**Background**

Fruit and vegetable growers need a rugged four-wheel unmanned ground vehicle that carries loads between the rows and mows the grass there. Workers now do both jobs on foot or with tractors too wide for the rows. Growers and contractors will order it from a farm dealer's catalogue and repair it themselves with ordinary tools. We are a small farm-machinery builder and expect to sell 120 a year. It is an upper-middle-priced product: cost matters, but a breakdown in season matters more.

**Goals**

- Carry 150 kg, and drive at 1 m/s or more on level ground.
- Climb a 15 degree slope fully loaded, and stand on it without power.
- Drive unloaded for four hours on one charge.
- Mow a strip at least 500 mm wide, at any height from 50 to 110 mm.
- Let the cutting unit give way upward by 30 mm when the ground lifts it.
- Follow planned rows by satellite positioning, and know its heading at standstill.
- Give payload kits 20 A at 48 V.
- Charge without unloading.

**Constraints**

- At most 1.3 m long, 1.1 m wide for farm gates, and 1.1 m high for low branches.
- At most 250 kg without payload, for a light trailer.
- Works in mud, rain, dust and wet clippings, and is hosed down: IP67.
- Emergency stop to ISO 13850, within a bystander's reach. The blades must stand still within 2 s.
- If its electronics fail, people must be able to push it away.
- The volume will not repay dies or moulds.
- Two fitters build each vehicle, so heavy units must be finished on the bench first.

## Design

**What the slope and the turns ask**

I budget 223 kg for the vehicle, so 373 kg loaded. On 15 degrees, gravity pulls 373 × 9.81 × sin 15° = 947 N. Soft ground at a rolling resistance of 0.08 adds about 283 N. On tyres of 203 mm radius that is 1,230 × 0.203 / 2 = 125 N m a side.

Turning asks more. Steered wheels would spare the turf, but a tyre turned by 30 degrees sweeps about 150 mm to each side of its middle instead of 76, and each wheel needs a steering joint and actuator in the mud. I fix the wheels and turn by driving the two sides at different speeds. With a grip of 0.6, a loaded turn on the spot takes about 0.6 × 3,659 × 688 / (2 × 780) = 970 N a side, or 197 N m. So each side gets 165 N m rated and 495 N m peak.

**Finding room for the mower**

A deck in front would add its 512 mm to a 1,131 mm vehicle and break the 1.3 m limit, so it goes under the belly. Its motors stand 90 mm above the deck plate. With the plate at 135 mm, 65 mm of further lift and 35 mm of float, they reach 325 mm. The hull's underside must lie above that, and it lies at 327 mm.

Axles straight through the hull would need wheels of about 800 mm, and two in line are already 1.6 m long. I keep 16 inch tyres and hang each wheel on a cast leg, 213.2 mm from pivot to hub and leaning 23 degrees outward. That gives a wheelbase of 688 mm. The deck is narrow between the legs and reaches out between the tyres.

**Two motors, four wheels**

Hub motors would put four motors, brakes and reducers in the dirt, each sized for a side's whole torque when its neighbour lifts. Two motors inside the hull do the job, each 7 N m at 1,450 rpm with a 21 N m peak. Two spur stages (15:63 and 14:50) and the leg chain (11:19) give 25.9 to 1, or 56 rpm and 1.19 m/s.

Sealed 520 chains run inside the side beams and legs. With a side's peak on one wheel, the leg chain pulls 495 / 0.0482 = 10.3 kN and the side chain 7.5 kN; they break at 36 kN. The double-row pivot bearings then see an estimated 14.5 kN against a static 15.3, and the inner hub bearing 18.6 against 21.2. These margins are thin, but even a tyre that carries its whole side, with a grip of 1, slips at about 370 N m. A wedged tyre doesn't slip, so both loads must be worked out in full.

Holding the loaded slope takes 947 × 0.203 / 2 / 25.9 = 3.7 N m at each motor, so each has a 6 N m spring-applied brake. A handle in the right beam releases both by cable, for pushing, and its switch opens the stop circuit.

**Beams sized by their chains**

The side beams are 126 × 56 mm channels of 4 mm S235. The chain loop is 91 mm high and its two tensioner shoes add 16, which fits the 118 mm between the flanges. Upright bending hardly loads them: 1,830 N a side on the 688 mm wheelbase gives at most 315 N m, or 9 MPa. What the legs' sideways loads do to the web round their seats is still to be worked out. Cross members, end plates and drive plates are laser-cut and welded in.

The payload stands on two 40 × 20 × 2.5 mm steel rails. Half the load in the middle of the longest 275 mm span gives 735 × 275 / 4 = 50.5 N m, or 30 MPa; S235 yields at 235.

Top and belly plates close on 6 mm closed-cell foam, squeezed to 4 mm against metal spacers, and a membrane vent equalises pressure.

**Legs that bolt on at an angle**

Cases and covers are sand-cast A356: 480 of each a year carry a pattern but no die. The case is estimated at 88 MPa at peak torque, and as-cast A356 yields at about 90. So the cases are heat-treated to T6 before machining: they then yield at about 165 MPa, 1.9 times that stress. Six M8 bolts and two 10 mm dowels hold each leg to a welded seat. A peak of 840 N m on dowels 93 mm apart loads each with 9.1 kN if friction takes nothing. Spare holes every 15 degrees allow other heights.

**Cutting without stopping dead**

One 576 mm blade at the same tip speed would hold nearly twice the energy of a 300 mm blade, all available to one stone. I use two of 300 mm. Side by side they would leave an uncut strip, so their spindles stand 276 mm apart across and 136 mm along. The swaths overlap by 24 mm while the tips pass 8 mm apart.

Air-cooled motors would breathe clippings, so the two 800 W motors are liquid-cooled, with a guarded radiator on the left. Without the enable signal, normally closed relays put resistors across them.

Two self-locking screw jacks lift the deck. Letting them guide it too would bend their screws, so a 35 mm column beside each takes drag and blows. The deck hangs on four headed pins and can rise 35 mm. Skids with ramps stand 13 mm below its steel wall.

**Power, signals and the mast**

Two 48 V, 18 Ah packs hold 1,728 Wh. They give 240 A at peak; all loads at their limits take 204 A. A capped 25 A inlet charges them in about one and a half hours with the payload in place. The box above it gives kits 25 A.

The battery hatch lies between the rails. The main and branch fuses lie under a separate cover ahead of them, and the main switch works from the side. The packs' supply leads run forward through the bulkheads' middle windows, clear of the chains. Leads and hoses hang in loops to the deck.

A cast mast carries the first stop button, camera and two satellite antennas. The antennas stand 324 mm apart, so a 10 mm error between them turns the heading by 1.8 degrees. Its covers and housings are printed in nylon powder, as moulds would not pay.

That button is about 1.2 m from the right rear corner, and a bystander there would first have to walk round. So a second one stands there, 700 mm high, on a 44 × 8 mm steel post bolted on through the side panel. Both its channels are in series with the first's. A push of 300 N bends the post to 300 × 243 / 469 = 155 MPa, and to at most 191 at its upper bolt hole, still below yield. Loads must not overhang the right rail there, nor the rails' rear ends, as a hand from the left rear corner goes round behind them.

**Building and servicing it**

The frame is welded in a jig, faced and bored at the lift pads, and coated. Motors with gearboxes, and complete legs, are built on the bench. The drives are lowered in and slid onto their plates; then come the legs, side chains, belly and electrics, top, bumper and mast. The guides, jacks and deck follow from the sides and below, and the wheels go on last. Screws hold the covers, and bearings, chains, tyres and most of the electrics are catalogue items.

**Check against the brief**

- Size: met. It is 1,131 mm long, 951 mm wide over tyre and radiator guard, and 975 mm high.
- Mass: to be tested. The budget is 223 kg without the load frame and the 1.3 kg of the rear stop; the first vehicle must be weighed with both.
- Payload and speed: met, 150 kg and 1.19 m/s.
- Slope: met for torque, 125 of 165 N m, and for holding, 3.7 of 6 N m. The closed hull has no fan, so rated torque is for slopes and turns, not for hours; how long a climb may last must be measured. Missed for high loads until the load frame below is worked out.
- Four hours unloaded: to be tested. It allows 432 W on average. Mowing lasts only about one hour.
- Mowing: met, 576 mm wide and 43 to 123 mm high. The strip is narrower than the 932 mm over the tyres, so passes must overlap.
- Giving way: met, 35 mm at every height. Fully raised and pushed up, the motors clear the belly by only 2 mm, which weld tolerances can use up. The lift's upper limit must come down: at a 110 mm cut, 15 mm remain.
- Row following and heading: to be tested.
- Payload supply and charging in place: met, 25 A each. Changing packs still means unloading.
- IP67: to be tested. The mast has a drain, so its electronics are sealed units. IP67 covers immersion, not jets, so hosing needs its own test.
- Emergency stop: reach is not shown. With the second button, the worst corner is the right front, √(790² + 165²) = 807 mm from the first: an arm's length and a lean, round the mast. The left rear is as far from the second, 703 + 104 = 807 mm round the back of a load that ends with the rails. Short people must try both, and a corner that fails needs its own button. ISO 13850 is missed on colour: the black cap behind the first button must become yellow. The stop circuit's performance level is not worked out yet. The blades' stop, which I estimate at 1.5 s, is to be tested.
- Pushing: the release is there; the effort is to be tested.
- Dies and moulds: none for castings, sheet or printed parts, though the spun rims need a former. The finned motor cases and the mast's heat sink would each need an extrusion die if no stock extrusion fitted. So both are milled from plain tube and bar, which costs machine time.
- Bench-built units: met.
- Repair with ordinary tools: open. Bearings are pressed on, and each wheel's outer one is bonded in, so a grower must try changing them.
- Cost: not costed; parts and hours must be priced before release.

I see four more weak spots. The leg case's 88 MPa is only an estimate; this needs a load test. A stump taller than the skids' ramps stops the deck hard; the blow on columns and yokes needs a sum. A load centred more than 200 mm above the rails relies on gentle braking ramps on the slope. The rails need a load frame with a fixed top that keeps such loads out. As the rails' middle lies 240 mm behind the wheels', its height must be worked out for brakes that close at full speed while backing downhill, and tested, and it adds to the 223 kg. With full packs, the braking resistors take about six minutes of loaded descent before the vehicle must stop and wait.

Not yet in the model that follows:

- Holding up its release: the load frame, the yellow cap behind the first stop button, and the lift's reduced upper limit.

design.py (build123d, millimetres) builds the pieces and their assembly, and ends with product, the parts list, where each made piece names the folder of its shop programs. Its other words: bodies: what moves as one, the first standing still; joins: how the copies of a body hold; joints: a tree, each at 0 in the pose drawn; stops: copies that meet at the end of a range; couples: gears, screws, belts and cables; rolls: how it runs on the floor; springs: their two ends; cables: drawn only; order: each copy with the way it comes from, and how far; show: about six seconds of the product at work; along: threaded on before the wire is fixed; carries: the load of its use; yearly: how many are made in a year; spec: the ratings, loads, sizes and flows of such a product; drives: what moves each axis; tools: tool points with their payload; tolerances: datums, sizes and fits that matter, by piece. Part 1 of 6:

FILE: design.py
"""Four-wheel skid-steer farm robot with a belly mower. It faces -y, and its left side is +x."""

import functools
import math

from build123d import *


def circle_of(diameter, angles):
    return [(diameter / 2 * math.cos(math.radians(a)), diameter / 2 * math.sin(math.radians(a))) for a in angles]


def grid(xs, ys):
    return [(x, y) for x in xs for y in ys]


def both(*values):
    return [sign * v for v in values for sign in (-1, 1)]


def mirrored(half):
    """A whole outline from its +x half."""
    return [*half, *[(-x, *rest) for x, *rest in reversed(half) if x]]


# Standard sizes
PITCH = {3: 0.5, 4: 0.7, 5: 0.8, 6: 1, 8: 1.25, 10: 1.5, 12: 1.75}
CLEAR = {3: 3.4, 4: 4.5, 5: 5.5, 6: 6.6, 8: 9, 10: 11, 12: 13.5}
HEADS = {  # across, high, key
    "ISO4762": {3: (5.5, 3, 2.5), 4: (7, 4, 3), 5: (8.5, 5, 4), 6: (10, 6, 5), 8: (13, 8, 6), 10: (16, 10, 8)},
    "ISO7380": {3: (5.7, 1.65, 2), 4: (7.6, 2.2, 2.5), 5: (9.5, 2.75, 3), 6: (10.5, 3.3, 4), 8: (14, 4.4, 5)},
    "ISO10642": {3: (6.72, 1.86, 2), 6: (13.44, 3.72, 4), 12: (26.88, 7.44, 8)},
    "ISO4017": {6: (10, 4, 0), 8: (13, 5.3, 0), 12: (18, 7.5, 0)},
    "TAPPING": {2.2: (4.2, 1.8, 0), 2.9: (5.5, 2.4, 0)},
}
BEARINGS = {6004: (20, 42, 12), 6202: (15, 35, 11), 6203: (17, 40, 12), 6206: (30, 62, 16), 3205: (25, 52, 20.6), 3206: (30, 62, 23.8)}
SEAT = {number: outside + 0.02 for number, (_, outside, _) in BEARINGS.items()}  # H7: the outer rings stand still under their load, and slide in
BEARING_PLAY = 0.4  # along each shaft, between the shoulders of its two outer rings
KEYS = {15: (5, 5, 3), 17: (5, 5, 3), 20: (6, 6, 3.5), 25: (8, 7, 4), 30: (8, 7, 4)}  # DIN 6885, by shaft: wide, high, deep in the shaft
SHORT_KEY, GEAR_KEY, PIVOT_KEY, LONG_KEY = 16, 25, 28, 36
SINGLE, PAIR = (1,), (1, -1)  # behind the first gear stage, each hub has two opposite keys
WELD_NUTS, LOCK_NUTS = {6: (11, 5), 8: (14, 6.5), 10: (17, 8)}, {6: (10, 5.2, 7), 20: (30, 18, 24)}  # DIN 929 and ISO 10511: across, high, with the insert
CLINCH_NUTS, RIVET_NUT = {4: (5.4, 7.9), 5: (6.4, 8.7)}, (5, 7, 11)  # shank and body; thread, outside and length
GLANDS = {12: (10, 15, 22), 20: (13, 24, 27)}  # by thread: its length, the hexagon, and the height
PLUG_GRIP, GROMMET_GRIP = 0.8, 1.6  # soft plugs are so much wider than their holes
TIGHT, SLIP = 0.01, -0.02  # on the shaft: k6 under bearings, g6 under keyed hubs
LINK, ROLLER, TOOTH_WIDTH, LINK_HEIGHT = 15.875, 10.16, 5.8, 14.6  # X-ring chain 520, greased for life
TOOTH_RELIEF = (1.6, 6)  # off each side of a tooth's tip, wide and deep: it leads the chain's plates on
LINK_T, LINK_GAPS, CHAIN_PIN, CLIP = 2, (6.4, 12.4), (5.2, 20), 2  # plates; between the inner and the outer ones; pins; how much further a joining link's clip stands out
CAST_DRAFT = 1  # degrees on the walls of the sand castings
REAM_ROOM = 1  # drilled beyond a blind reamed hole
DOWEL_PLAY, DOWEL_ZONE = 0.03, 0.03  # dowels are pressed into a case and slip into its cover, which is reamed over size; the zone of each hole's position

# Wheels
TYRE_R, TYRE_HALF, CROWN_R, LUG_HIGH, LUG_ROWS = 203, 76, 100, 8, 15
WHEEL_X, SIDEWALL_RIB = 390, (156, 72.8)
RIM_T, BEAD_R, BEAD_GRIP = 2.5, 101, 0.4  # 8 inch bead seat
RIM_INSIDE = [(22.25, RIM_T), (58, RIM_T), (66, 14), (68, 32), (88, 40), (89.5, 49), (BEAD_R - RIM_T, 52), (BEAD_R - RIM_T, 65.5), (110.5, 68.5)]
VALVE_AT, VALVE_LEAN, VALVE_HOLE = (78, 36), math.degrees(math.atan2(8, 20)), 11.5  # TR412 valve
STUDS, STUD_KNURL, STUD_LONG, NUT_DEEP = circle_of(70, range(0, 360, 90)), 10.5, 35, 17
RIM_DISC, NUT_WASHER = (100, 5), (23, 2.5)  # the hub's pilot centres the rim; four nuts at 35 kN press 110 MPa on bare steel and drive it with 730 N m
TREAD_VEE = mirrored([(0, -2), (3, -2), (9, 14), (15, 16), (20, 6), (7, -15)])
TREAD_ELBOW_AT, TREAD_ELBOW = (40, 4), [(-14, -15), (-4, -20), (2, -2), (15, 8), (10, 18), (-7, 6)]
TREAD_BARS = [(12, -43, 28, 16), (32, -40, 28, 24), (53, -10, 26, 38), (52, -40, 18, 45), (66, 18, 12, 75), (67, -25, 11, 80)]  # across, along, long, lean

# Frame
BEAM_X, BEAM_Z, BEAM_HIGH, BEAM_WIDE, BEAM_T = 222, 334, 126, 56, 4
FRONT_Y, REAR_Y, BULKHEAD_Y = -470, 515, 192
BEAM_TOP, BAY_X = BEAM_Z + BEAM_HIGH, BEAM_X - BEAM_WIDE
MEMBER_T, MEMBER_WIDE, MEMBER_HOLE_Y, MEMBER_HOLES = 4, 28, 11, both(88, 112)
MEMBER_WINDOW_X, MEMBER_WINDOW, MIDDLE_WINDOW = 125, (56, 76), (116, 76, 12, (0, -4))  # cable ways
END_T, TOP_T, BELLY_T, BELLY_X = 3, 3, 3, 214
HULL_Y = (FRONT_Y - END_T, REAR_Y + END_T)
GASKET_T, GASKET_GAP, GASKET_X = 6, 4, 184  # closed-cell foam, free and squeezed, and its inner edge
GASKET_STOPS = {4: (4.3, 8), 8: (8.4, 16), 10: (10.5, 18)}  # a spacer on each screw sets the squeeze
TOP_Z, BELLY_TOP = BEAM_TOP + GASKET_GAP + TOP_T, BEAM_Z - GASKET_GAP
BELLY_Z = BELLY_TOP - BELLY_T
RAIL_X, RAIL_Y, RAIL_Z, RAIL, RAIL_WALL = 198, (-78, 558), 480, (40, 20), 2.5
RAIL_FEET, RAIL_FOOT = (-45, 215, 490), (20, 40)
TOP_SCREW_Y, BELLY_SCREW_Y = (-450, -320, -232, -190, 85, 350), (-450, -320, -190, -65, 65, 190, 340, 490)
SERVICE_SEAM, SEAM_GAP, LEDGE_WIDE, LEDGE_SCREW_X = -218, 0.5, 24, both(66)  # before this seam the top is a flush cover over the fuses, which no payload reaches
SERVICE_NOTCH, PRY_SLOT = (19, 84), (27, 5, -90)  # clear of the mast's shoulder; long, deep and where, to lift the cover by
MOUNT_Z = (348, 446)
MOUNT_HOLES = [*grid((-446, -330, -205, -100, 30, 150), MOUNT_Z[1:]), *grid([320], MOUNT_Z)]  # threads for other kits, shut by short screws
PANEL_Y, PANEL_HIGH, PANEL_T, PANEL_SCREWS = (333, 512), 120, 2, grid((345, 490), MOUNT_Z)
JUNCTION_AT, JUNCTION, JUNCTION_SCREWS = (405, 398), (80, 66, 24), grid(both(34), both(27))
JUNCTION_SEAT, INLET_BOSS = 18, (18, 6)
BOX_HALF, BOX_DEEP, BOX_FACE, BOX_WALL = (221.5, 63), 50, 176, 5
BOX_SCREWS = grid(both(70), both(30))
BOX_PANEL, BOX_CHIN = mirrored([(148, -52), (158, -38), (158, 18), (124, 41)]), ((-42, BOX_DEEP), (-68, 27))  # the panel runs on over the lower facet
BOX_CHIN_PANEL, BOX_CAP_X, BOX_CAP = mirrored([(132, -22), (158, 3)]), both(143), (30, 16)

# Battery bay
BAY_OPENING, HATCH_Y, HATCH, HATCH_T = (320, 256), 350, (344, 282, 11), 2
SILL_WIDE, SILL_T, HATCH_SEAL_T, HATCH_SQUEEZE = 9, 6, 6, 1.5  # a hollow seal: 0.1 N a mm, so 120 N all round
HATCH_Z = TOP_Z + SILL_T + HATCH_SEAL_T - HATCH_SQUEEZE + HATCH_T
HINGE_X, HINGE_Y, HINGE_Z, LEAF_SCREWS = 100, 495, HATCH_Z + 5, grid(both(7), [-22])
LATCH_Y, LATCH_HOLE, LATCH_CATCH = 240, 19, BEAM_TOP - MEMBER_T - HATCH_Z
BAIL, BAIL_WIRE, BAIL_Z = (70, 36), 4, 7  # folds up to turn the latch and to lift the hatch
PACK_X, PACK, TRAY_T, TRAY_HIGH, TRAY_FLARE = 82, (146, 244, 115), 1.5, 60, (5, 14)
SOCKET_Y, SOCKET_SCREWS, SOCKET_PLAY = -108, grid(both(18), [0]), 1.5  # the tray, with its 0.5 a side, holds the pack
BUFFERS, BUFFER_LONG = grid([0], (-80, 15)), HATCH_Z - HATCH_T - BELLY_TOP - TRAY_T - PACK[2] + 1  # far enough from the hinge to let the packs out

# Electrics on the belly plate
INVERTERS, INVERTER_SCREWS = grid((78, -78), [-275]), grid(both(60), both(38))
CONTACTOR_AT, FUSE_AT, CONVERTER_AT, UNIT_SCREWS = (-128, -400), (-74, -400), (-20, -400), grid([0], both(28))
TERMINAL_Y, TERMINAL_TOP, BUS_T, BRANCH_FUSES = 13, 90, 3, grid((-22, 2, 26, 50), [24])  # right inverter, left inverter, payload, mower
BOARD_AT, BOARD, BOARD_T, STANDOFF = (88, -394), (130, 84), 1.6, 25
INVERTER_PLUGS = {"motor": (-48, 14, 24, 78), "encoder": (-14, 14, 12, 54), "plus": (20, 26, 10, 56), "minus": (48, 26, 10, 56), "in": (-20, -28, 12, 54), "out": (20, -28, 12, 54)}  # x, y, across, high
BOARD_PLUGS = {"supply": (-42, 31), "coil": (-14, 31), "left brake": (14, 31), "right brake": (42, 31), "mower": (-42, -31), "inverters": (-14, -31), "stop": (14, -31), "mast": (42, -31), "release": (-57, -14), "rear stop": (-51, 34)}
BOARD_SCREWS, GLAND_AT = grid(both(BOARD[0] / 2 - 5), both(BOARD[1] / 2 - 5)), (0, -341)
VENT_AT, THICK_LEAD, RESISTOR_LEAD, CHOPPER_PLUG = (-130, -343), 13, 6, (34, 30)  # the plug: x and height, on the inverter's front
RESISTOR_GLANDS = [(x + CHOPPER_PLUG[0], GLAND_AT[1]) for x, _ in INVERTERS]
RESISTORS, RESISTOR, RESISTOR_TAB, RESISTOR_SCREWS = grid((52, -52), [0]), (60, 300, 30), (335, 2), grid([0], both(160))  # in the open under the belly, between the blade motors
RESISTOR_SPACER = (5.3, 10, 8)  # bore, outside and high: the air gap keeps their heat off the belly plate and the cables on it
RESISTOR_Z = BELLY_Z - RESISTOR_SPACER[2]

# Main switch and brake release: in the right beam, worked from beside the robot
ISOLATOR_AT, ISOLATOR, ISOLATOR_FLANGE, ISOLATOR_SCREWS, ISOLATOR_STUDS = (-408, 388), (44, 30), (54, 4), grid(both(21), both(21)), grid([0], both(12))
RELEASE_AT, RELEASE_THREAD, RELEASE_DEEP = (-346, 416), (16, 24), 42

# Second stop button: on a post at the right rear, outside the rails. Heights on the post count from the middle between its bolts
REAR_STOP_AT, REAR_STOP_HIGH, REAR_STOP_LEAD = (490, 397), 303, 4
REAR_STOP_POST, REAR_STOP_BOLTS, REAR_STOP_TIES = (44, 8, -60, 355), grid([0], both(49)), grid(both(6), [150])  # wide, thick, from, to
REAR_STOP_BOX, REAR_STOP_LUG, REAR_STOP_GLAND, REAR_STOP_SCREWS = (44, 72, 46), (100, 5), (22, 42), [(-15, -43), (15, 43)]

# Legs. Their stations are distances from the robot's middle plane.
# A side's peak of 495 N m, all through one wheel, pulls 10.3 kN in its leg chain and 7.5 kN in its side chain; they break at 36 kN.
# It puts up to 14.5 kN on a 3205 (static rating 15.3) and 18.6 kN on a 3206 (21.2). A tyre slips at about 370 N m.
SIDE_TEETH, SMALL_TEETH, LARGE_TEETH, SIDE_LINKS, LEG_LINKS = 15, 11, 19, 48, 42
SIDE_SLACK = 1  # off the centre distance; tabs and spigots place the welded seats within 0.5
PIVOT_Y, LEG_LENGTH, LEG_ANGLE = (SIDE_LINKS - SIDE_TEETH) / 2 * LINK - SIDE_SLACK, 213.2, 23
PIVOT_Z = TYRE_R + LEG_LENGTH * math.cos(math.radians(LEG_ANGLE))
WHEEL_Y = PIVOT_Y + LEG_LENGTH * math.sin(math.radians(LEG_ANGLE))
HUB_AT = (0, -LEG_LENGTH)
SEAT_D, SEAT_T, SEAT_BORE, WEB_HOLE, BOLT_CIRCLE, SETTING_STEP = 112, 14, 66, 76, 96, 15
SEAT_HOLES = circle_of(BOLT_CIRCLE, range(0, 360, SETTING_STEP))  # spare holes for other heights, shut by the leg's flange
FLANGE_BOLTS, LONG_BOLT = circle_of(BOLT_CIRCLE, range(0, 181, 45)), (0, -BOLT_CIRCLE / 2)
FLANGE_DOWELS, FLANGE_DOWEL, SEAT_MOUTH, FLANGE_DOWEL_DEEP = circle_of(BOLT_CIRCLE, (SETTING_STEP, 180 - SETTING_STEP)), (10, 18), 5, 8.5
COVER_T, LEG_DEEP, LEG_WALL, LEG_R, FLANGE_R = 5, 49, 5, (43, 64), 56
LEG_X = BEAM_X + SEAT_T + COVER_T
BOSS_D, BOSS_TOP, BARREL_D, BARREL_TOP, HUB_SEAT = 72, 55, 84, 117, 39
FLANGE_SEAT, LONG_BOLT_SEAT, DISH_DEEP, SPIGOT_DEEP = 11.5, 41.5, 7, 23
HEAD_FLOOR, HUB_BOSS, FILLER_AT, FILLER_BOSS = 28, (74, 34), (0, -125), (28, 9)  # inner bosses round the bearings; 60 g of EP grease
HUB_BOSS_FOOT, LONG_BOLT_BOSS, LONG_BOLT_FOOT = 160, (18, 21), 72  # both bosses run out into the floor as flat cones, which carry the wheel's moment to the walls
LEG_SLOPE = (LEG_R[1] - LEG_R[0]) / LEG_LENGTH
COVER_SCREWS = [*[(s * (LEG_R[0] + 2 + LEG_SLOPE * v), -v) for v in (66, 155) for s in (-1, 1)], *[(x, y - LEG_LENGTH) for x, y in circle_of(2 * LEG_R[1] + 1, (180, 240, 300, 360))]]
COVER_DOWELS, LOBE_D, LOBE_HIGH = [(s * (LEG_R[0] + 2 + LEG_SLOPE * 110), -110) for s in (-1, 1)], 13, 20
CAP_SCREWS, CARRIER_SCREWS = circle_of(62, (90, 210, 330)), circle_of(72, range(45, 360, 90))
SPACER_LONG, SPROCKET_HUB, SMALL_HUB, WASHER_T = 3, 50, 38, 5
SIDE_ROWS, LEG_ROW = {-1: 180, 1: 204}, 13  # the chains' middle planes: front and rear in the beam, and in the leg from its joint face
SIDE_SPROCKET_X, SPROCKET_LONG = SIDE_ROWS[-1] - TOOTH_WIDTH / 2, SIDE_ROWS[1] - SIDE_ROWS[-1] + TOOTH_WIDTH
PIVOT_BEARING_X = (LEG_X - BEARINGS[3205][2], LEG_X + PIVOT_KEY + 2 * SPACER_LONG)
HUB_BEARING_X = (LEG_X + HUB_SEAT, LEG_X + HUB_SEAT + 60)
HUB_X, HUB_LONG, HUB_FLANGE = HUB_BEARING_X[1] + BEARINGS[6206][2], 42, (96, 10)
END_PLAY = 0.5  # shafts end short of their hubs, so that the end washers clamp

# Chain tensioners. Both kinds give way on the tight run, so that the chain's pull does not bear on them.
# In the legs a leaf with an acetal shoe presses on each run with 80 N and has 20 of stroke: together they take up 1.1 % of the chain.
LEG_ROOM_R = (LEG_R[0] - LEG_WALL, LEG_R[1] - LEG_WALL)
LEAF, LEAF_BOW, LEAF_BEND, LEAF_PRELOAD, LEAF_RECESS = (150, 32, 0.8), 3.25, 1200, 47, (159, 8, 33, 2)  # the recess: long, cutter, deep, into the wall
SHOE_T, SHOE_LONG, LEAF_STOP = 2, 155, 16
# In the beams two shoes draw both runs together. Their spine stands 1 clear of a joining link's clip, and floats on a plain pin; the beam's flanges keep it there.
TENSIONER_Y, TENSIONER, TENSIONER_ARM, SPINE = 150, (23, 60, 8), 23, (CHAIN_PIN[1] / 2 + CLIP + 1, 18)
SHOE_PIN_HEAD, SHOE_PIN_THREAD, SHOE_PIN_NOSE, SHOE_PIN_FLATS = (20, 7), (10, 21), (8, 90), 17
SHOES = [(s * (SIDE_ROWS[e] - e * TENSIONER_ARM), e * TENSIONER_Y) for s in (1, -1) for e in (-1, 1)]

# Gearbox and motor
OUTPUT_STAGE, INPUT_STAGE, SHIFT, BACKLASH = (2, 14, 50), (1.5, 15, 63), 0.3, 0.1  # module, pinion, wheel
LAY_AT = (-OUTPUT_STAGE[0] * (OUTPUT_STAGE[1] + OUTPUT_STAGE[2]) / 2, 0)
MOTOR_AT = (LAY_AT[0] - INPUT_STAGE[0] * (INPUT_STAGE[1] + INPUT_STAGE[2]) / 2, 0)
RATIO = OUTPUT_STAGE[2] / OUTPUT_STAGE[1] * INPUT_STAGE[2] / INPUT_STAGE[1] * LARGE_TEETH / SMALL_TEETH
PLATE_T, PLATE_PILOT, PLATE_TAB = 8, 90, 40
PLATE_X, PLATE_WINDOW = BAY_X - PLATE_T, (110, 88, 12, (125, -2))  # a hand's way to the drive sprocket
GEARBOX_ENDS, GEARBOX_HALF, GEAR_COVER_T, GEAR_CASE_HIGH, GEAR_FLOOR = (-182, 60), 58, 16, 66, 16
GEAR_CASE_X = PLATE_X - GEAR_COVER_T - GEAR_CASE_HIGH
GEAR_X = GEAR_CASE_X + GEAR_FLOOR
CHAMBER_R, BOLT_SUNK, GEAR_FILLER = (54, 51, 42), 10, (-112, 30)  # 80 g of EP grease, kept in by the bearings' seals
GEARBOX_BOLTS, GEARBOX_DOWELS, GEARBOX_SCREWS = grid((-171, 49), both(47)), [(-152, 48), (33, -52)], [(-152, -48), (33, 52)]
MOTOR_D, STATOR_D, MOTOR_LONG, SHIELD_T, MOTOR_PILOT = 116, 96, 110, 12, 52
MOTOR_BOLTS, SHIELD_SCREWS = circle_of(70, range(45, 360, 90)), circle_of(106, range(45, 360, 90))
FIN_ROOT, FIN_STEP, LEAD_HOLE, LEAD_Z, MOTOR_BORE = 103, 9, 14, 10, STATOR_D + 0.06  # the stator is bonded in, and its lead potted in its hole
TAIL_BORE, BRAKE_PILOT, CAP_PILOT = MOTOR_BORE - 2, 40, 50  # the stator stops on the step; pilots centre the brake, and on it the encoder
MOTOR_X = GEAR_CASE_X - SHIELD_T - MOTOR_LONG
STACK_X, STACK, ROTOR_D = MOTOR_X + 20, 70, 55
REAR_SHIELD_T, BRAKE_D, BRAKE_LONG, BRAKE_SCREWS = 14, 100, 38, circle_of(88, (90, 210, 330))
BRAKE_X, LEVER_R, LEVER_TURN = MOTOR_X - REAR_SHIELD_T, 63, 225
TAIL_X, TAIL_SCREWS = BRAKE_X - BRAKE_LONG, circle_of(60, (30, 150, 270))
ENCODER_D, ENCODER_GAP, ENCODER_SCREWS = 40, 5.6, grid([0], both(15))  # the chip stands 1.5 off its magnet
ENCODER_LEAD = ENCODER_GAP + BOARD_T + 2

# Bumper
TUBE_D, TUBE_WALL, TUBE_BEND = 22, 2, 36
BUMPER_AT = (0, -552, 488)
UPRIGHT = [(248, 0, -2), (248, 0, -108), (246, 52, -172), (200, 152, -172)]
HOOP_HALF = [tuple(a + 0.7 * (b - a) for a, b in zip(*UPRIGHT[1:3])), (333, 46, -110), (333, 46, 0), (262, 0, 0)]
STUB_D, STUB_Z, STUB_LONG, SIDE_SLEEVE, FOOT_SLEEVE = 20, -76, 97, 38, 22.5
NOTCH_PLAY, NOTCH_SHIFT, NOTCH_BACK = 0.5, 0.2, 4  # a notch is cut a little shallow, so that the tubes touch

# Mast. Its pieces are drawn about the arm's axis: x to the rear, y up, z to the left.
MAST_AT, MAST_HALF, MAST_FOOT, MAST_WALL, MAST_REACH = (278, -398, 868), 39.5, -506, 6, 128
COLUMN_DEEP, FOOT_DEEP, FOOT_T = 47, MAST_AT[0] - BEAM_X, 8
MAST_SIDE = [(-600, 0), (-600, -FOOT_DEEP), (-399, -FOOT_DEEP), (-398, -74, 3), (-330, -74, 10), (-293, -COLUMN_DEEP, 14), (-62, -COLUMN_DEEP, 14), (-6, -103), (-1, -MAST_REACH), (60, -MAST_REACH), (60, 0)]
MAST_ROOM = [(-600, 5), (-600, FOOT_T - FOOT_DEEP), (-393, FOOT_T - FOOT_DEEP), (-391, -68, 3), (-332, -68, 6), (-295, -41, 18), (-60, -41, 18), (-3, -98), (60, -98), (60, 5)]
MAST_BOLTS, MAST_CABLE, MAST_CABLE_D = grid(both(18), (-482, -428)), (0, -455), 24
MAST_LEADS, PAYLOAD_LEADS, MAST_DRAIN = [(7, (-4, 3)), (6, (4, -5))], [(5, at) for at in ((4, 0), (-4, 0), (0, 7))], (0, -38)
MAST_SCREW_X, LOWER_SCREW_Y, UPPER_SCREW_Y, MAST_SEAM = 32, (-470, -392, -328), (-263, -208, -154, -24), -283
MAST_BOSS, MAST_BOSS_DEEP = (8, 8.6), 16  # the cover screws' bosses are slim and short, so that the wall feeds them
MAST_COVER_HIGH, SHELL = 14, 2.5
MAST_PANEL, MAST_PANEL_X = [(10, -83, 3.5), (10, -24, 5), (1, -14, 5), (-53, -14, 3.5), (-53, -32, 5), (-7, -83, 5)], 36.2
MAST_NICKS = [(16, 4, (28, -88), 22), (58, 2, (28, -83), 24), (58, 2, (9, -53), 35.2)]  # long, wide, where, and the floor; the last one edges the panel
MAST_SCOOP, MAST_SCOOP_AT, MAST_SCOOP_X, DOOR_PULL = 64, (-454, -22), 36.8, (22, 18, 5)
SPEAKER_Y, SPEAKER_Z, SPEAKER_HOLE = -117, -24, 4.5
SPEAKER_HOLES = [(SPEAKER_Y + 9.2 * (k - (n - 1) / 2), SPEAKER_Z + 8.5 * column) for column, n in ((-1, 6), (0, 7), (1, 6)) for k in range(n)]
SINK_Y, SINK, SINK_SCREWS, SINK_FINS = -112, (56, 80, 8), grid(both(23), (-34, 0, 34)), 38
STOP_Y, STOP_HOLE, ELBOW_SCREWS, ELBOW_HIGH = 4, 16.2, grid(both(25), (2, -55)), 13
ARM_D, ARM_LONG, ARM_BORE, ARM_SPIGOT, ARM_SPIGOT_LONG, ARM_SCREW_BACK = 75, 156, 60, 68, 14, 7
ARM_SCREW_ANGLES, MODULE_SCREW_Z = (40, 140, 220, 320), 50
ANTENNA_Z, ANTENNA_Y, ANTENNA_THREAD, END_CAP_LONG = (-27, -351), 44, 12, 94
CAMERA_FACE, CAMERA_BACK, CAMERA_TOP, LENS_Y, LENS_Z, LENS_D = -11, 30, 70, 56, (-60, 0, 60), 16
CAMERA_BACK_SCREWS, CAMERA_SEAMS = grid((66, 35), (-62, 0, 62)), (-4, 21)
LAMP_FACE, LAMP_BOTTOM, LAMP_Y, LAMP = -8, -56, -48, (72, 8, 4)

# Deck lift
POST_X, POST_D, POST_WALL, POST_TOP, NIPPLE_Z = 332, 35, 3, 632, 523
SHELF_Z, SHELF_T, SHELF_WIDE, SHELF_END, SHELF_NOTCH = 350, 8, 110, 405, 37
SHELF_BEND, PAD_T, PAD_Z = 15, 10, (344, 372, 432)
SHELF_BOLTS, JACK_BOLTS, POST_SEAT = grid(both(35), (385, 420)), grid(both(31), both(31)), 54
LIFT, FLOAT = (-15, 65), 35  # the blades cut at 43 to 123; the ground can push the deck up by 35 more
# On each side a column guides a yoke and takes the deck's blows, so that the jack only lifts. The yokes are not tied to each other, and the columns need not be parallel
GUIDE_AT, GUIDE_D, GUIDE_LONG, GUIDE_BUSH, WIPER = (258, 98), 35, 270, (39, 30), (45, 7)  # bush and wiper: outside and long
GUIDE_BLOCK, GUIDE_Z, GUIDE_BOLTS = (51, 80, 116), 314, grid(both(29), (42, 104))
GUIDE_DOWELS, GUIDE_DOWEL, PAD_BORE = grid(both(29), [73]), (10, 20), 8
YOKE_T, YOKE_HALF, FOOT_BOLTS = 12, [(214, 166, 24), (266, 166, 24), (292, 58, 40), (376, 46, 38)], grid(both(24), both(24))
# The deck hangs from the yokes on four headed pins, free to rise, pitch and roll. On their rubber rings it swings at 26 Hz, half the blades' speed
DECK_PINS, PIN_D, PIN_PLAY, PIN_HEAD, PIN_FLATS, PIN_RING_T, PIN_THREAD = grid([240], both(140)), 24, 4, (40, 8), 36, 12, 26
DECK_RIB = (60, (185, 140), 10)

# Deck
DECK_Z, DECK_T, WALL_DEEP, SKIRT_T, SKIRT_DEEP, STRIP_T, STRIP_WIDE = 135, 3, 82, 4, 97, 2, 24  # behind the skirt the steel wall ends 5 below the blades
DECK_QUARTER = [(186, -256), (197, -228), (316, -138), (428, -110)]
END_RUN = [*[(-x, y) for x, y in DECK_QUARTER[2::-1]], *DECK_QUARTER[:3]]
SIDE_RUN = [*DECK_QUARTER[2:], *[(x, -y) for x, y in DECK_QUARTER[:1:-1]]]
FRONT_BOLTS, SIDE_BOLTS, CORNER_BOLTS, SKIRT_SLITS = (-170, -85, 0, 85, 170), (-75, 0, 75), (-32, 32), both(38, 115)
SPINDLES, BLADE, BLADE_Z = [(138, -68), (-138, 68)], (300, 50, 4), 58  # the swaths overlap by 24; the tips pass 8 apart and 10 from the wall
WING, WING_LEAN, WING_BEND = (78, 134, 34), 25, 12  # behind each edge, it draws the grass up: from, to, wide
SPINDLE_PILOT, SPINDLE_BOLTS, BLADE_SCREWS, BLADE_CARRIER_HIGH = 60, circle_of(106, range(45, 360, 90)), grid(both(22), [0]), 30
BLADE_PILOT, BLADE_WASHER = 20.2, (9, 28, 3)  # each blade is centred on its spindle's end, and balanced on that bore to 50 g mm
CHANNEL, CHANNEL_T, CHANNEL_BEND = (150, 30), 6, 10  # from rib to rib under both spindles; a seat bears the 750 N m of a stone strike
SKID_WIDE, SKID_T, SKID_DEEP, SKID_RAMP = 40, 4, 95, 35  # behind the skirt, 13 below the wall and 10 below the blade bolts
NOSE_SKID_X, NOSE_SKID_LONG, SIDE_SKID_X, SIDE_SKID_LONG = -42.5, 150, 372, 228
CLAMPS, CLAMP_HIGH, CLAMP_WAYS = [(-50, -78), (50, 78)], 24, {9: -15, 12: 15}

# Cooler and mower box
COOLER_Y, GUARD_X, GUARD_HALF, GUARD_Z, GUARD_T, GUARD_FLANGE = -10, 485, 116, (332, 605), 1.5, 25
GUARD_HOLE, GUARD_PITCH, GUARD_FIELD, GUARD_SLOT_BACK = 8, 10, (16, 26), 15
GUARD_SLOTS, CARRIER_T, CARRIER_BOLTS = ((370, 392), (400, 460), (478, 545)), 3, grid(both(42), [415])
GUARD_FIXINGS, FILLER_Y, FILLER_SUNK = grid(both(GUARD_HALF - 14), (425, 508)), -80, 10
RADIATOR_X, RADIATOR_Z, RADIATOR_SCREW_Z, RADIATOR_SCREW_X, FAN_Z = (446, 478), (364, 594), (420, 515), 453, 468
FAN_SCREWS, FAN_DEEP, FAN_GUARD_T = grid(both(52.5), both(52.5)), 25, 2  # 120 mm fan
BRACE, BRACE_WIDE, BRACE_T, BRACE_SCREW_Y = [(180, RAIL_Z + RAIL[1]), (238, RAIL_Z + RAIL[1]), (395, RADIATOR_Z[1]), (476, RADIATOR_Z[1])], 100, 3, both(35)
BRACE_SCREW_X = (RAIL_X + 12, 462)
MOWER_BOX_AT, MOWER_BOX, MOWER_BOX_T, STRAP_WIDE = (312, -68, 469), (143, 62, 106), 1.5, 70
BOX_BRACKET_T, BOX_BRACKET_BOLTS, CONTROLLER_SCREWS = 3, grid((-115, -90), [396]), grid(both(45), both(30))
LID_POSTS = grid(both(60), [42])
BRAKE_BASE_T, BRAKE_WAY = 2, (-20, -72)
PUMP_AT, PUMP_SCREWS = (345, -110, 386), grid(both(15), [0])


# Features
CUT, LOW = Mode.SUBTRACT, (Align.CENTER, Align.CENTER, Align.MIN)
PLANES = {"z": Plane.XY, "x": Plane.YZ, "y": Plane.XZ}  # points on them are (x, y), (y, z) and (x, z)
CENTRE = [(0, 0)]


def outline(points):
    """A face from its corners: (x, y), or (x, y, radius)."""
    spots, corners = [Vector(p[0], p[1]) for p in points], []
    for k, c in enumerate(spots):
        a, b = (spots[k - 1] - c).normalized(), (spots[(k + 1) % len(spots)] - c).normalized()
        r, half = points[k][2] if len(points[k]) > 2 else 0, math.radians(a.get_angle(b)) / 2
        corners.append([c + a * (r / math.tan(half)), c + (a + b).normalized() * (r / math.sin(half) - r), c + b * (r / math.tan(half))] if r else [c])
    with BuildSketch() as sketch:
        with BuildLine():
            for before, corner in zip([corners[-1], *corners], corners):
                Line(before[-1], corner[0])
                if len(corner) > 1:
                    ThreePointArc(*corner)
        make_face()
    return sketch.face()


def oblong(wide, high, radius=0, at=(0, 0)):
    return outline([(at[0] + i * wide / 2, at[1] + j * high / 2, radius) for i, j in ((-1, -1), (1, -1), (1, 1), (-1, 1))])


def slot(long, wide, at=(0, 0), turn=0):
    with BuildSketch() as sketch:
        with Locations(at):
            SlotOverall(long, wide, rotation=turn)
    return sketch.face()


def shifted(points, by):
    """The line that runs beside an open one, to its left."""
    spots = [Vector(*p) for p in points]
    lefts = [Vector(a.Y - b.Y, b.X - a.X).normalized() for a, b in zip(spots, spots[1:])]
    return [tuple(p + (a + b) * (by / (1 + a.dot(b))))[:2] for p, a, b in zip(spots, [lefts[0], *lefts], [*lefts, lefts[-1]])]


def bent(points, thick, radius=None):
    """The section of a bent sheet that lies to the left of the points; radius is the inner one."""
    radius, near, far = radius or thick, list(points), shifted(points, thick)
    for k, (a, b, c) in enumerate(zip(points, points[1:], points[2:]), 1):
        left = (b[0] - a[0]) * (c[1] - b[1]) > (b[1] - a[1]) * (c[0] - b[0])
        near[k], far[k] = (*near[k], radius + thick * left), (*far[k], radius + thick * (not left))
    return outline(near + far[::-1])


def pear(small, large, length):
    """Two circles, at the origin and length below it, with their tangents."""
    s = (large - small) / length
    c = math.sqrt(1 - s * s)
    with BuildSketch() as sketch:
        with BuildLine():
            top = ThreePointArc((small * c, small * s), (0, small), (-small * c, small * s))
            bottom = ThreePointArc((-large * c, large * s - length), (0, -length - large), (large * c, large * s - length))
            Line(top @ 1, bottom @ 0)
            Line(bottom @ 1, top @ 0)
        make_face()
    return sketch.face()


def prism(face, start, end, along="z", mode=Mode.ADD, taper=0):
    way = Vector(*(along == axis for axis in "xyz"))
    extrude(Pos(way * start) * (PLANES[along] * face), amount=abs(end - start), dir=way * math.copysign(1, end - start), taper=taper, mode=mode)


def rounds(points, diameter, start, end, along="z", mode=Mode.ADD):
    middle = Pos(Vector(*(along == axis for axis in "xyz")) * ((start + end) / 2))
    with Locations(*[middle * PLANES[along].location * Pos(*p) for p in points]):
        Cylinder(diameter / 2, abs(end - start), mode=mode)


def holes(points, diameter, start, end, along="z"):
    rounds(points, diameter, start, end, along, CUT)


def tapped(points, size, face, depth, along="z"):
    """Blind threads, depth along the axis from the face, with three pitches of drilled hole beyond."""
    holes(points, size, face, face + depth, along)
    holes(points, round(size - PITCH[size], 1), face, face + depth + math.copysign(3 * PITCH[size], depth), along)


def doweled(points, face, depth, size=5, along="z"):
    """Blind reamed holes for dowels, with the drilled hole beyond."""
    holes(points, size, face, face + depth, along)
    holes(points, size - 0.2, face, face + depth + math.copysign(REAM_ROOM, depth), along)


def cones(points, first, last, start, end, mode=Mode.ADD):
    low, high = (first, last) if start < end else (last, first)
    with Locations(*[(*p, min(start, end)) for p in points]):
        Cone(low / 2, high / 2, abs(end - start), align=LOW, mode=mode)


def countersunk(points, size, face, way):
    """For ISO 10642 heads; way points into the piece."""
    across = HEADS["ISO10642"][size][0]
    cones(points, across, CLEAR[size], face, face + way * (across - CLEAR[size]) / 2, CUT)


def block(xs, ys, zs, mode=Mode.ADD):
    with Locations(tuple(sum(span) / 2 for span in (xs, ys, zs))):
        Box(*(abs(b - a) for a, b in (xs, ys, zs)), mode=mode)


def turned(profile, at=(0, 0), mode=Mode.ADD):
    """A round body from (diameter, z) or (diameter, z, corner radius)."""
    revolve(Pos(*at) * (Plane.XZ * outline([(d / 2, *rest) for d, *rest in profile])), Axis((*at, 0), (0, 0, 1)), mode=mode)


def broken(profile, size=0.5):
    """The profile (counter-clockwise, z up) with a chamfer on each square outer corner."""
    out = []
    for (d0, z0), (d, z), (d1, z1) in zip([profile[-1], *profile], profile, [*profile[1:], profile[0]]):
        a, b = Vector((d - d0) / 2, z - z0), Vector((d1 - d) / 2, z1 - z)
        if d and min(a.length, b.length) > 2 * size and a.normalized().cross(b.normalized()).Z > 0.99:
            a, b = a.normalized() * size, b.normalized() * size
            out += [(d - 2 * a.X, z - a.Y), (d + 2 * b.X, z + b.Y)]
        else:
            out.append((d, z))
    return out


def stepped(start, *steps, bore=0):
    """The profile of a shaft from (diameter, z where it ends)."""
    out, z = [(bore, start)], start
    for d, end in steps:
        out, z = [*out, (d, z), (d, end)], end
    return broken([*out, (bore, z)])


def keyway_top(shaft):
    return shaft / 2 + KEYS[shaft][1] - KEYS[shaft][2] + 0.3


def keyway(shaft, start, end, sides=PAIR):
    for s in sides:
        block((0, s * keyway_top(shaft)), both(KEYS[shaft][0] / 2), (start, end), CUT)


def keyseats(seats, sides=PAIR):
    for (shaft, z, long), s in grid(seats, sides):
        prism(slot(long, KEYS[shaft][0], (0, z), 90), s * (shaft / 2 - KEYS[shaft][2]), s * shaft, "x", CUT)


def pitch_radius(teeth):
    return LINK / 2 / math.sin(math.pi / teeth)


def sprocket_diameter(teeth):
    return round(2 * pitch_radius(teeth) + LINK / 2)


def sprocket_outline(teeth):
    """ISO 606 teeth, between its least and its greatest gap; a roller seat lies on +x."""
    r, tip, seat, step = pitch_radius(teeth), sprocket_diameter(teeth) / 2, ROLLER / 2 + 0.1, 360 / teeth
    seating_angle, flank = 135 - 90 / teeth, 0.13 * ROLLER * (teeth + 2)
    root, centre = (Vector(r, 0) - Vector(away, 0).rotate(Axis.Z, -seating_angle / 2) for away in (seat, seat + flank))
    top = (centre.normalized() * tip).rotate(Axis.Z, -math.degrees(math.acos((tip**2 + centre.length**2 - flank**2) / (2 * tip * centre.length))))
    middle, flip = centre + ((root + top) / 2 - centre).normalized() * flank, lambda v: Vector(v.X, -v.Y)
    arcs = [(flip(top), flip(middle), flip(root)), (flip(root), Vector(r - seat, 0), root), (root, middle, top), (top, Vector(tip, 0).rotate(Axis.Z, step / 2), flip(top).rotate(Axis.Z, step))]
    return Face(Wire([Edge.make_three_point_arc(*(p.rotate(Axis.Z, k * step) for p in arc)) for k in range(teeth) for arc in arcs]))


def gear_diameter(module, teeth, shift):
    return module * (teeth + 2 + 2 * shift)


def gear_outline(module, teeth, shift):
    """Involute teeth of 20 degrees; a tooth lies on +x."""
    pitch, angle, involute = module * teeth / 2, math.radians(20), lambda a: math.tan(a) - a
    base, tip, root = pitch * math.cos(angle), gear_diameter(module, teeth, shift) / 2, pitch - module * (1.25 - shift)
    thick = module * (math.pi / 2 + 2 * shift * math.tan(angle)) - BACKLASH
    half = lambda r: thick / (2 * pitch) + involute(angle) - involute(math.acos(min(base / r, 1)))
    at, radii, edges = lambda r, a: Vector(r * math.cos(a), r * math.sin(a)), (root, (root + tip) / 2, tip), []
    for k in range(teeth):
        a, step = 2 * math.pi * k / teeth, 2 * math.pi / teeth
        edges += [
            Edge.make_three_point_arc(*(at(r, a - half(r)) for r in radii)),
            Edge.make_three_point_arc(at(tip, a - half(tip)), at(tip, a), at(tip, a + half(tip))),
            Edge.make_three_point_arc(*(at(r, a + half(r)) for r in radii[::-1])),
            Edge.make_three_point_arc(at(root, a + half(root)), at(root, a + step / 2), at(root, a + step - half(root))),
        ]
    return Face(Wire(edges))


def side_place(run, k, along=0):
    """A place on the outside of side k of a deck wall: x along it, z outward."""
    a, b = Vector(*run[k]), Vector(*run[k + 1])
    way = (b - a).normalized()
    return Plane((a + b) / 2 + way * along + Vector(0, 0, -STRIP_WIDE / 2), x_dir=way, z_dir=(way.Y, -way.X, 0)).location


# Standard parts
@functools.cache
def make_screw(name):
    standard, size = name.split()
    d, long = (float(v) for v in size.lstrip("M").split("x"))
    with BuildPart() as p:
        if standard == "ISO4026":
            turned([(0, -long), (0.8 * d, -long), (d, 0.6 - long), (d, 0), (0, 0)])
            prism(hexagon(d / 2), -d / 2, 0, mode=CUT)
        else:
            across, high, key = HEADS[standard][d]
            shank = [(0, -long), (0.8 * d, -long), (d, 0.1 * d - long)]
            if standard == "ISO10642":
                turned([*shank, (d, -high), (across, 0), (0, 0)])
                prism(hexagon(key), -0.6 * high, 0, mode=CUT)
            elif standard == "ISO4017":
                turned([*shank, (d, 0), (0, 0)])
                prism(hexagon(across), 0, high)
            else:
                crown = [(across, 0.9 * high), (0.9 * across, high)] if standard == "ISO4762" else [(across, 0.2 * high), (0.8 * across, 0.7 * high), (0.5 * across, high)]
                turned([*shank, (d, 0), (across, 0), *crown, (0, high)])
                prism(hexagon(key or d / 2), 0.4 * high, high, mode=CUT)
    return p.part


def hexagon(across):
    return outline(circle_of(across / math.cos(math.pi / 6), range(0, 360, 60)))


def make_nut(size, across, high):
    with BuildPart() as p:
        prism(hexagon(across), 0, high)
        holes(CENTRE, size, 0, high)
    return p.part


def make_lock_nut(size):
    across, high, whole = LOCK_NUTS[size]
    with BuildPart() as p:
        prism(hexagon(across), 0, high)
        cones(CENTRE, 0.94 * across, 0.8 * across, high, whole)
        holes(CENTRE, size, 0, whole)
    return p.part


def make_clinch_nut(size):
    shank, body = CLINCH_NUTS[size]
    with BuildPart() as p:
        turned([(size, -0.9), (shank, -0.9), (shank, 0), (body, 0), (body, 2), (size, 2)])
    return p.part


def make_wheel_nut():
    """Its captive conical spring washer is drawn pressed flat."""
    across, thick = NUT_WASHER
    with BuildPart() as p:
        turned(stepped(0, (across, thick), (across - 3, thick + 1.5)))
        prism(hexagon(15), thick, 11)
        turned([(0, 11), (14.4, 11), (14.4, 23, 7), (0, 23)])
        holes(CENTRE, 10, 0, NUT_DEEP)
    return p.part


def make_wheel_stud():
    with BuildPart() as p:
        turned([(0, -STUD_LONG), (8, -STUD_LONG), (10, 1 - STUD_LONG), (10, -9), (STUD_KNURL + 0.04, -8), (STUD_KNURL + 0.04, 0), (18, 0), (18, 3, 1), (0, 3)])
    return p.part


def make_plug(size):
    with BuildPart() as p:
        turned(stepped(-8, (size, 0)))
        prism(hexagon(size / 2), -5, 0, mode=CUT)
    return p.part


def make_ring(bore, outside, high):
    with BuildPart() as p:
        turned([(bore, 0), (outside, 0), (outside, high), (bore, high)])
    return p.part


def make_pin(diameter, long):
    with BuildPart() as p:
        turned(stepped(0, (diameter, long)))
    return p.part


def make_bearing(number, inner):
    bore, outside, wide = BEARINGS[number]
    land = bore + 0.32 * (outside - bore)
    with BuildPart() as p:
        turned(stepped(0, (land, wide), bore=bore) if inner else stepped(0, (outside, wide), bore=land + 0.55))
    return p.part


def make_lip_seal(bore, outside):
    with BuildPart() as p:
        turned([(bore, 0), (bore + 4, 0), (bore + 4, 4.5), (outside - 4, 4.5), (outside - 4, 0), (outside, 0), (outside, 7), (bore, 7)])
    return p.part


def make_key(shaft, long):
    wide, high, deep = KEYS[shaft]
    with BuildPart() as p:
        prism(slot(long, wide, turn=90), 0, high, "x")
    return p.part


def make_chain(small, large, length, links, phase=0):
    """Round a sprocket at the origin and one length below it; phase, in links, moves the rollers on."""
    r, big = pitch_radius(small), pitch_radius(large)
    lean = math.asin((big - r) / length)
    arc = small * (math.pi / 2 - lean) / (2 * math.pi)
    run = links / 2 - arc - large * (math.pi / 2 + lean) / (2 * math.pi)
    step = length * math.cos(lean) / run

    def roller(s):
        s = (s + links / 2) % links - links / 2
        side, s = math.copysign(1, s), abs(s)
        if s <= arc:
            x, y = r * math.sin(2 * math.pi * s / small), r * math.cos(2 * math.pi * s / small)
        elif s <= arc + run:
            x, y = r * math.cos(lean) + (s - arc) * step * math.sin(lean), r * math.sin(lean) - (s - arc) * step * math.cos(lean)
        else:
            a = 2 * math.pi * (links / 2 - s) / large
            x, y = big * math.sin(a), -length - big * math.cos(a)
        return Vector(-side * x, y)

    pins = [roller(k + phase) for k in range(links)]
    plates = [slot(LINK + LINK_HEIGHT - 0.2 * (k % 2), LINK_HEIGHT - 0.2 * (k % 2), (a + b) / 2, math.degrees(math.atan2(b.Y - a.Y, b.X - a.X))) for k, (a, b) in enumerate(zip(pins, [*pins[1:], pins[0]]))]
    with BuildPart() as p:
        extrude([Pos(0, 0, z) * plate for k, plate in enumerate(plates) for z in (LINK_GAPS[k % 2] / 2, -LINK_GAPS[k % 2] / 2 - LINK_T)], amount=LINK_T, dir=(0, 0, 1), clean=False)
        with Locations(*pins):
            Cylinder(ROLLER / 2 - 0.1, LINK_GAPS[0] + 0.2)
            Cylinder(CHAIN_PIN[0] / 2, CHAIN_PIN[1])
    return p.part


# Frame
SEAT_PLACES = [(y, PIVOT_Z) for y in both(PIVOT_Y)]
BUMPER_SIDE_BOLT = (BUMPER_AT[1] + STUB_LONG, BUMPER_AT[2] + STUB_Z)
FEET = grid((UPRIGHT[-1][0], -UPRIGHT[-1][0]), [BUMPER_AT[1] + UPRIGHT[-1][1]])
MEMBERS = [(FRONT_Y, 1), (-BULKHEAD_Y, -1), (BULKHEAD_Y, 1), (REAR_Y, -1)]  # web's outer face, and the way the flanges point
MEMBER_SCREW_Y = [y + way * MEMBER_HOLE_Y for y, way in MEMBERS]
LEDGE_Y, LEDGE_SCREWS = -BULKHEAD_Y - MEMBER_WIDE - LEDGE_WIDE / 2, grid(LEDGE_SCREW_X, TOP_SCREW_Y[2:3])

SERVICE_SCREWS = [*grid(both(RAIL_X), TOP_SCREW_Y[:3]), *grid(MEMBER_HOLES, MEMBER_SCREW_Y[:1]), *LEDGE_SCREWS]
TOP_SCREWS = [*grid(both(RAIL_X), TOP_SCREW_Y[3:]), *grid(MEMBER_HOLES[2:], MEMBER_SCREW_Y[1:3])]
HINGE_SCREWS, RAIL_SCREWS = grid(MEMBER_HOLES, MEMBER_SCREW_Y[3:]), grid((RAIL_X, -RAIL_X), RAIL_FEET)
BELLY_SCREWS = [*grid(both(RAIL_X), BELLY_SCREW_Y), *grid(MEMBER_HOLES[2:], MEMBER_SCREW_Y), *grid(MEMBER_HOLES[:2], MEMBER_SCREW_Y[:1])]
LID_SCREWS, FLOOR_BOLTS = [*TOP_SCREWS, *SERVICE_SCREWS, *HINGE_SCREWS], {8: FEET, 10: SHOES}
PACKS = grid((PACK_X, -PACK_X), [HATCH_Y])


def around(centres, points):
    return [(x + u, y + v) for x, y in centres for u, v in points]


UNIT_PLACES = [*around(INVERTERS, INVERTER_SCREWS), *around([CONTACTOR_AT, FUSE_AT, CONVERTER_AT], UNIT_SCREWS)]
RESISTOR_PLACES = around(RESISTORS, RESISTOR_SCREWS)
CABLE_WAYS = [*around([MAST_AT[1:]], [MAST_CABLE]), JUNCTION_AT]
SOCKET_PLACES = around(around(PACKS, [(0, SOCKET_Y)]), SOCKET_SCREWS)


def beam(side):
    """Origin: the foot of the web's outer face, midway between the wheels."""
    low = lambda points: [(y, z - BEAM_Z) for y, z in points]
    web, flange_x = both(BEAM_T), side * (RAIL_X - BEAM_X)
    with BuildPart() as p:
        section = [(-side * BEAM_WIDE, 0), (0, 0), (0, BEAM_HIGH), (-side * BEAM_WIDE, BEAM_HIGH)]
        prism(bent(section[::side], BEAM_T), FRONT_Y, REAR_Y, "y")
        for z in (0, BEAM_HIGH - BEAM_T):
            block((-side * BEAM_WIDE, -side * (BEAM_WIDE + PLATE_T)), both(PLATE_TAB / 2), (z, z + BEAM_T))
        holes(low(SEAT_PLACES), WEB_HOLE, *web, "x")
        holes(low([*MOUNT_HOLES, *PANEL_SCREWS]), 6, *web, "x")
        holes(low([BUMPER_SIDE_BOLT]), CLEAR[8], *web, "x")
        if side > 0:
            holes(low(around([MAST_AT[1:]], MAST_BOLTS)), CLEAR[8], *web, "x")
            holes(low(CABLE_WAYS), MAST_CABLE_D, *web, "x")
            holes(low(BOX_BRACKET_BOLTS), CLEAR[6], *web, "x")
            holes(low(around([JUNCTION_AT], JUNCTION_SCREWS)), 4, *web, "x")
        else:
            holes(low([ISOLATOR_AT]), ISOLATOR[0] + 0.5, *web, "x")
            holes(low(around([ISOLATOR_AT], ISOLATOR_SCREWS)), 4, *web, "x")
            holes(low([RELEASE_AT]), RELEASE_THREAD[0] + 0.5, *web, "x")
            holes(low([REAR_STOP_AT]), MAST_CABLE_D, *web, "x")
        holes(grid([flange_x], TOP_SCREW_Y), 4, BEAM_HIGH - BEAM_T, BEAM_HIGH)
        holes(grid([flange_x], RAIL_FEET), CLEAR[8], BEAM_HIGH - BEAM_T, BEAM_HIGH)
        holes(grid([flange_x], BELLY_SCREW_Y), 4, 0, BEAM_T)
        for size, bolts in FLOOR_BOLTS.items():
            holes([(x - side * BEAM_X, y) for x, y in bolts if x * side > 0], CLEAR[size], 0, BEAM_T)
    return p.part


def make_left_beam():
    return beam(1)


def make_right_beam():
    return beam(-1)


def make_cross_member():
    half = BEAM_HIGH / 2
    with BuildPart() as p:
        prism(bent([(MEMBER_WIDE, half), (0, half), (0, -half), (MEMBER_WIDE, -half)], MEMBER_T), -BAY_X, BAY_X, "x")
        for x in both(MEMBER_WINDOW_X):
            prism(oblong(*MEMBER_WINDOW, 12, (x, 0)), 0, MEMBER_T, "y", CUT)
        prism(oblong(*MIDDLE_WINDOW), 0, MEMBER_T, "y", CUT)
        holes(BOX_SCREWS, CLEAR[6], 0, MEMBER_T, "y")
        holes(grid(MEMBER_HOLES, [MEMBER_HOLE_Y]), 4, -half, half)
    return p.part


def make_cover_ledge():
    """Widens the front bulkhead's top flange, for the service cover"""
    with BuildPart() as p:
        prism(oblong(2 * BAY_X, LEDGE_WIDE), 0, MEMBER_T)
        holes(around([(0, -LEDGE_Y)], LEDGE_SCREWS), 4, 0, MEMBER_T)
    return p.part


def side_panel():
    """Lies on a beam's rear end. Origin: at the beam's foot, midway between the wheels."""
    prism(oblong(PANEL_Y[1] - PANEL_Y[0], PANEL_HIGH, 2, (sum(PANEL_Y) / 2, BEAM_HIGH / 2)), 0, PANEL_T, "x")
    holes(around([(0, -BEAM_Z)], PANEL_SCREWS), CLEAR[6], 0, PANEL_T, "x")


def make_side_panel():
    with BuildPart() as p:
        side_panel()
        holes(around([(0, -BEAM_Z)], [REAR_STOP_AT]), MAST_CABLE_D, 0, PANEL_T, "x")
    return p.part


def make_junction_panel():
    middle = around([(0, -BEAM_Z)], [JUNCTION_AT])
    with BuildPart() as p:
        side_panel()
        holes(middle, MAST_CABLE_D, 0, PANEL_T, "x")
        holes(around(middle, JUNCTION_SCREWS), CLEAR[4], 0, PANEL_T, "x")
    return p.part


def make_edge_trim():
    wide, high, corner, at = MIDDLE_WINDOW
    with BuildPart() as p:
        prism(oblong(wide + 6, high + 6, corner + 3, at), -1.5, 0, "y")
        prism(oblong(wide + 0.4, high + 0.4, corner, at), 0, MEMBER_T, "y")
        prism(oblong(wide + 6, high + 6, corner + 3, at), MEMBER_T, MEMBER_T + 1.5, "y")
        prism(oblong(wide - 3, high - 3, corner - 1.5, at), -2, MEMBER_T + 2, "y", CUT)
    return p.part


def make_end_plate():
    """Shuts the frame behind an end box"""
    with BuildPart() as p:
        prism(oblong(2 * BEAM_X, BEAM_HIGH, 2 * BEAM_T), 0, END_T)
        holes(BOX_SCREWS, CLEAR[6], 0, END_T)
    return p.part


PAD_GUIDE = [(GUIDE_AT[1], GUIDE_Z - PAD_Z[0])]


def shelf_pad_blank(thick):
    near, far = (GUIDE_AT[1] + y for y in both(GUIDE_BLOCK[1] / 2))
    _, middle, top = (z - PAD_Z[0] for z in PAD_Z)
    with BuildPart() as p:
        prism(outline([(-SHELF_WIDE / 2, middle, 4), (near, 0, 4), (far, 0, 4), (far, top, 4), (-SHELF_WIDE / 2, top, 4)]), 0, thick)
        holes(around([(0, -PAD_Z[0])], SHELF_BOLTS), 8, 0, thick)
        holes(around(PAD_GUIDE, GUIDE_BOLTS), 10, 0, thick)
    return p.part


def make_shelf_pad():
    """Carries a jack bracket and a doweled guide block. Origin: at its foot, midway between the wheels."""
    with BuildPart() as p:
        add(shelf_pad_blank(PAD_T))
        holes(around(PAD_GUIDE, GUIDE_DOWELS), GUIDE_DOWEL[0], PAD_T - PAD_BORE, PAD_T)
    return p.part


def make_drive_plate():
    """Stands on the edges of a beam's flanges, between their tabs, and carries the gearbox"""
    middle = BEAM_Z + BEAM_HIGH / 2 - PIVOT_Z
    with BuildPart() as p:
        prism(oblong(2 * BULKHEAD_Y - 0.1, BEAM_HIGH, at=(0, middle)), 0, PLATE_T)
        for edge in both(BEAM_HIGH / 2):
            prism(oblong(PLATE_TAB + 0.3, 2 * BEAM_T + 0.3, at=(0, middle + edge)), 0, PLATE_T, mode=CUT)
        holes(CENTRE, PLATE_PILOT, 0, PLATE_T)
        prism(oblong(*PLATE_WINDOW), 0, PLATE_T, mode=CUT)
        holes(GEARBOX_BOLTS, 8, 0, PLATE_T)
    return p.part


LEG_SEAT = stepped(0.5 - BEAM_T, (WEB_HOLE - 0.3, 0), (SEAT_D, SEAT_T), bore=SEAT_BORE)


def make_leg_seat():
    with BuildPart() as p:
        turned(LEG_SEAT)
        holes(SEAT_HOLES, 8, 0, SEAT_T)
        holes(SEAT_HOLES, FLANGE_DOWEL[0], SEAT_T - SEAT_MOUTH, SEAT_T)
    return p.part


BAYS = [(FRONT_Y + MEMBER_WIDE, -BULKHEAD_Y - MEMBER_WIDE), (-BULKHEAD_Y, BULKHEAD_Y), (BULKHEAD_Y + MEMBER_WIDE, REAR_Y - MEMBER_WIDE)]


def hull_sheet(wide, thick, ends=HULL_Y):
    prism(oblong(wide, ends[1] - ends[0], 3, (0, sum(ends) / 2)), 0, thick)


def gasket(bays, screws, bolts):
    with BuildPart() as p:
        hull_sheet(2 * BELLY_X, GASKET_T)
        for start, end in bays:
            prism(oblong(2 * GASKET_X, end - start, 8, (0, (start + end) / 2)), 0, GASKET_T, mode=CUT)
        for size, points in bolts.items():
            rounds(points, GASKET_STOPS[size][1] + 10, 0, GASKET_T)
            holes(points, GASKET_STOPS[size][1], 0, GASKET_T)
        holes(screws, GASKET_STOPS[4][1], 0, GASKET_T)
    return p.part


def make_top_gasket():
    return gasket([(BAYS[0][0], BAYS[0][1] - LEDGE_WIDE), *BAYS[1:]], LID_SCREWS, {8: RAIL_SCREWS})


def make_belly_gasket():
    return gasket(BAYS, BELLY_SCREWS, FLOOR_BOLTS)


TOP_WIDE = 2 * BEAM_X - 1


def make_top_plate():
    with BuildPart() as p:
        hull_sheet(TOP_WIDE, TOP_T, (SERVICE_SEAM, HULL_Y[1]))
        holes([*TOP_SCREWS, *HINGE_SCREWS], CLEAR[4], 0, TOP_T)
        holes(RAIL_SCREWS, CLEAR[8], 0, TOP_T)
        prism(oblong(*BAY_OPENING, 2, (0, HATCH_Y)), 0, TOP_T, mode=CUT)
    return p.part


def make_service_cover():
    (long, deep, x), edge = PRY_SLOT, SERVICE_SEAM - SEAM_GAP
    with BuildPart() as p:
        hull_sheet(TOP_WIDE, TOP_T, (HULL_Y[0], edge))
        prism(oblong(2 * SERVICE_NOTCH[0], SERVICE_NOTCH[1], 3, (TOP_WIDE / 2, MAST_AT[1])), 0, TOP_T, mode=CUT)
        prism(oblong(long, 2 * deep, 2, (x, edge)), 0, TOP_T, mode=CUT)
        holes(SERVICE_SCREWS, CLEAR[4], 0, TOP_T)
    return p.part


def make_belly_plate():
    with BuildPart() as p:
        hull_sheet(2 * BELLY_X, BELLY_T)
        holes(BELLY_SCREWS, CLEAR[4], 0, BELLY_T)
        for size, bolts in FLOOR_BOLTS.items():
            holes(bolts, CLEAR[size], 0, BELLY_T)
        holes([*UNIT_PLACES, *SOCKET_PLACES], CLEAR[5], 0, BELLY_T)
        holes(RESISTOR_PLACES, CLINCH_NUTS[5][0], 0, BELLY_T)
        holes(around([BOARD_AT], BOARD_SCREWS), 4.2, 0, BELLY_T)
        for points, thread in (([GLAND_AT], 20), ([VENT_AT, *RESISTOR_GLANDS], 12)):
            holes(points, thread + 0.5, 0, BELLY_T)
    return p.part


RAIL_BORE = (RAIL[0] - 2 * RAIL_WALL, RAIL[1] - 2 * RAIL_WALL)
RAIL_ACCESS, RAIL_FIXINGS = 15, grid((60, 250, 440, 520), [0])
RAIL_BRACE_SCREWS = [(BRACE_SCREW_X[0] - RAIL_X, COOLER_Y + y) for y in BRACE_SCREW_Y]


def make_rail():
    """Both rails are drilled alike, for the brace on either side and for payload kits."""
    with BuildPart() as p:
        prism(oblong(*RAIL, 4), *RAIL_Y, "y")
        prism(oblong(*RAIL_BORE, 4 - RAIL_WALL), *RAIL_Y, "y", CUT)
        holes(grid([0], RAIL_FEET), CLEAR[8], -RAIL[1], 0)
        holes(grid([0], RAIL_FEET), RAIL_ACCESS, 0, RAIL[1])
        holes(RAIL_BRACE_SCREWS, RIVET_NUT[1], 0, RAIL[1])
        holes(RAIL_FIXINGS, CLEAR[6], *both(RAIL[0]), "x")
    return p.part


def make_rail_foot():
    with BuildPart() as p:
        prism(oblong(*RAIL_FOOT), 0, RAIL_Z - TOP_Z)
        holes(CENTRE, CLEAR[8], 0, RAIL_Z - TOP_Z)
    return p.part


def make_rail_plug():
    with BuildPart() as p:
        prism(oblong(*RAIL, 4), 0, 3)
        prism(oblong(*(side + PLUG_GRIP for side in RAIL_BORE), 2), -10, 0)
        prism(oblong(RAIL_BORE[0] - 4, RAIL_BORE[1] - 4), -10, 0, mode=CUT)
    return p.part
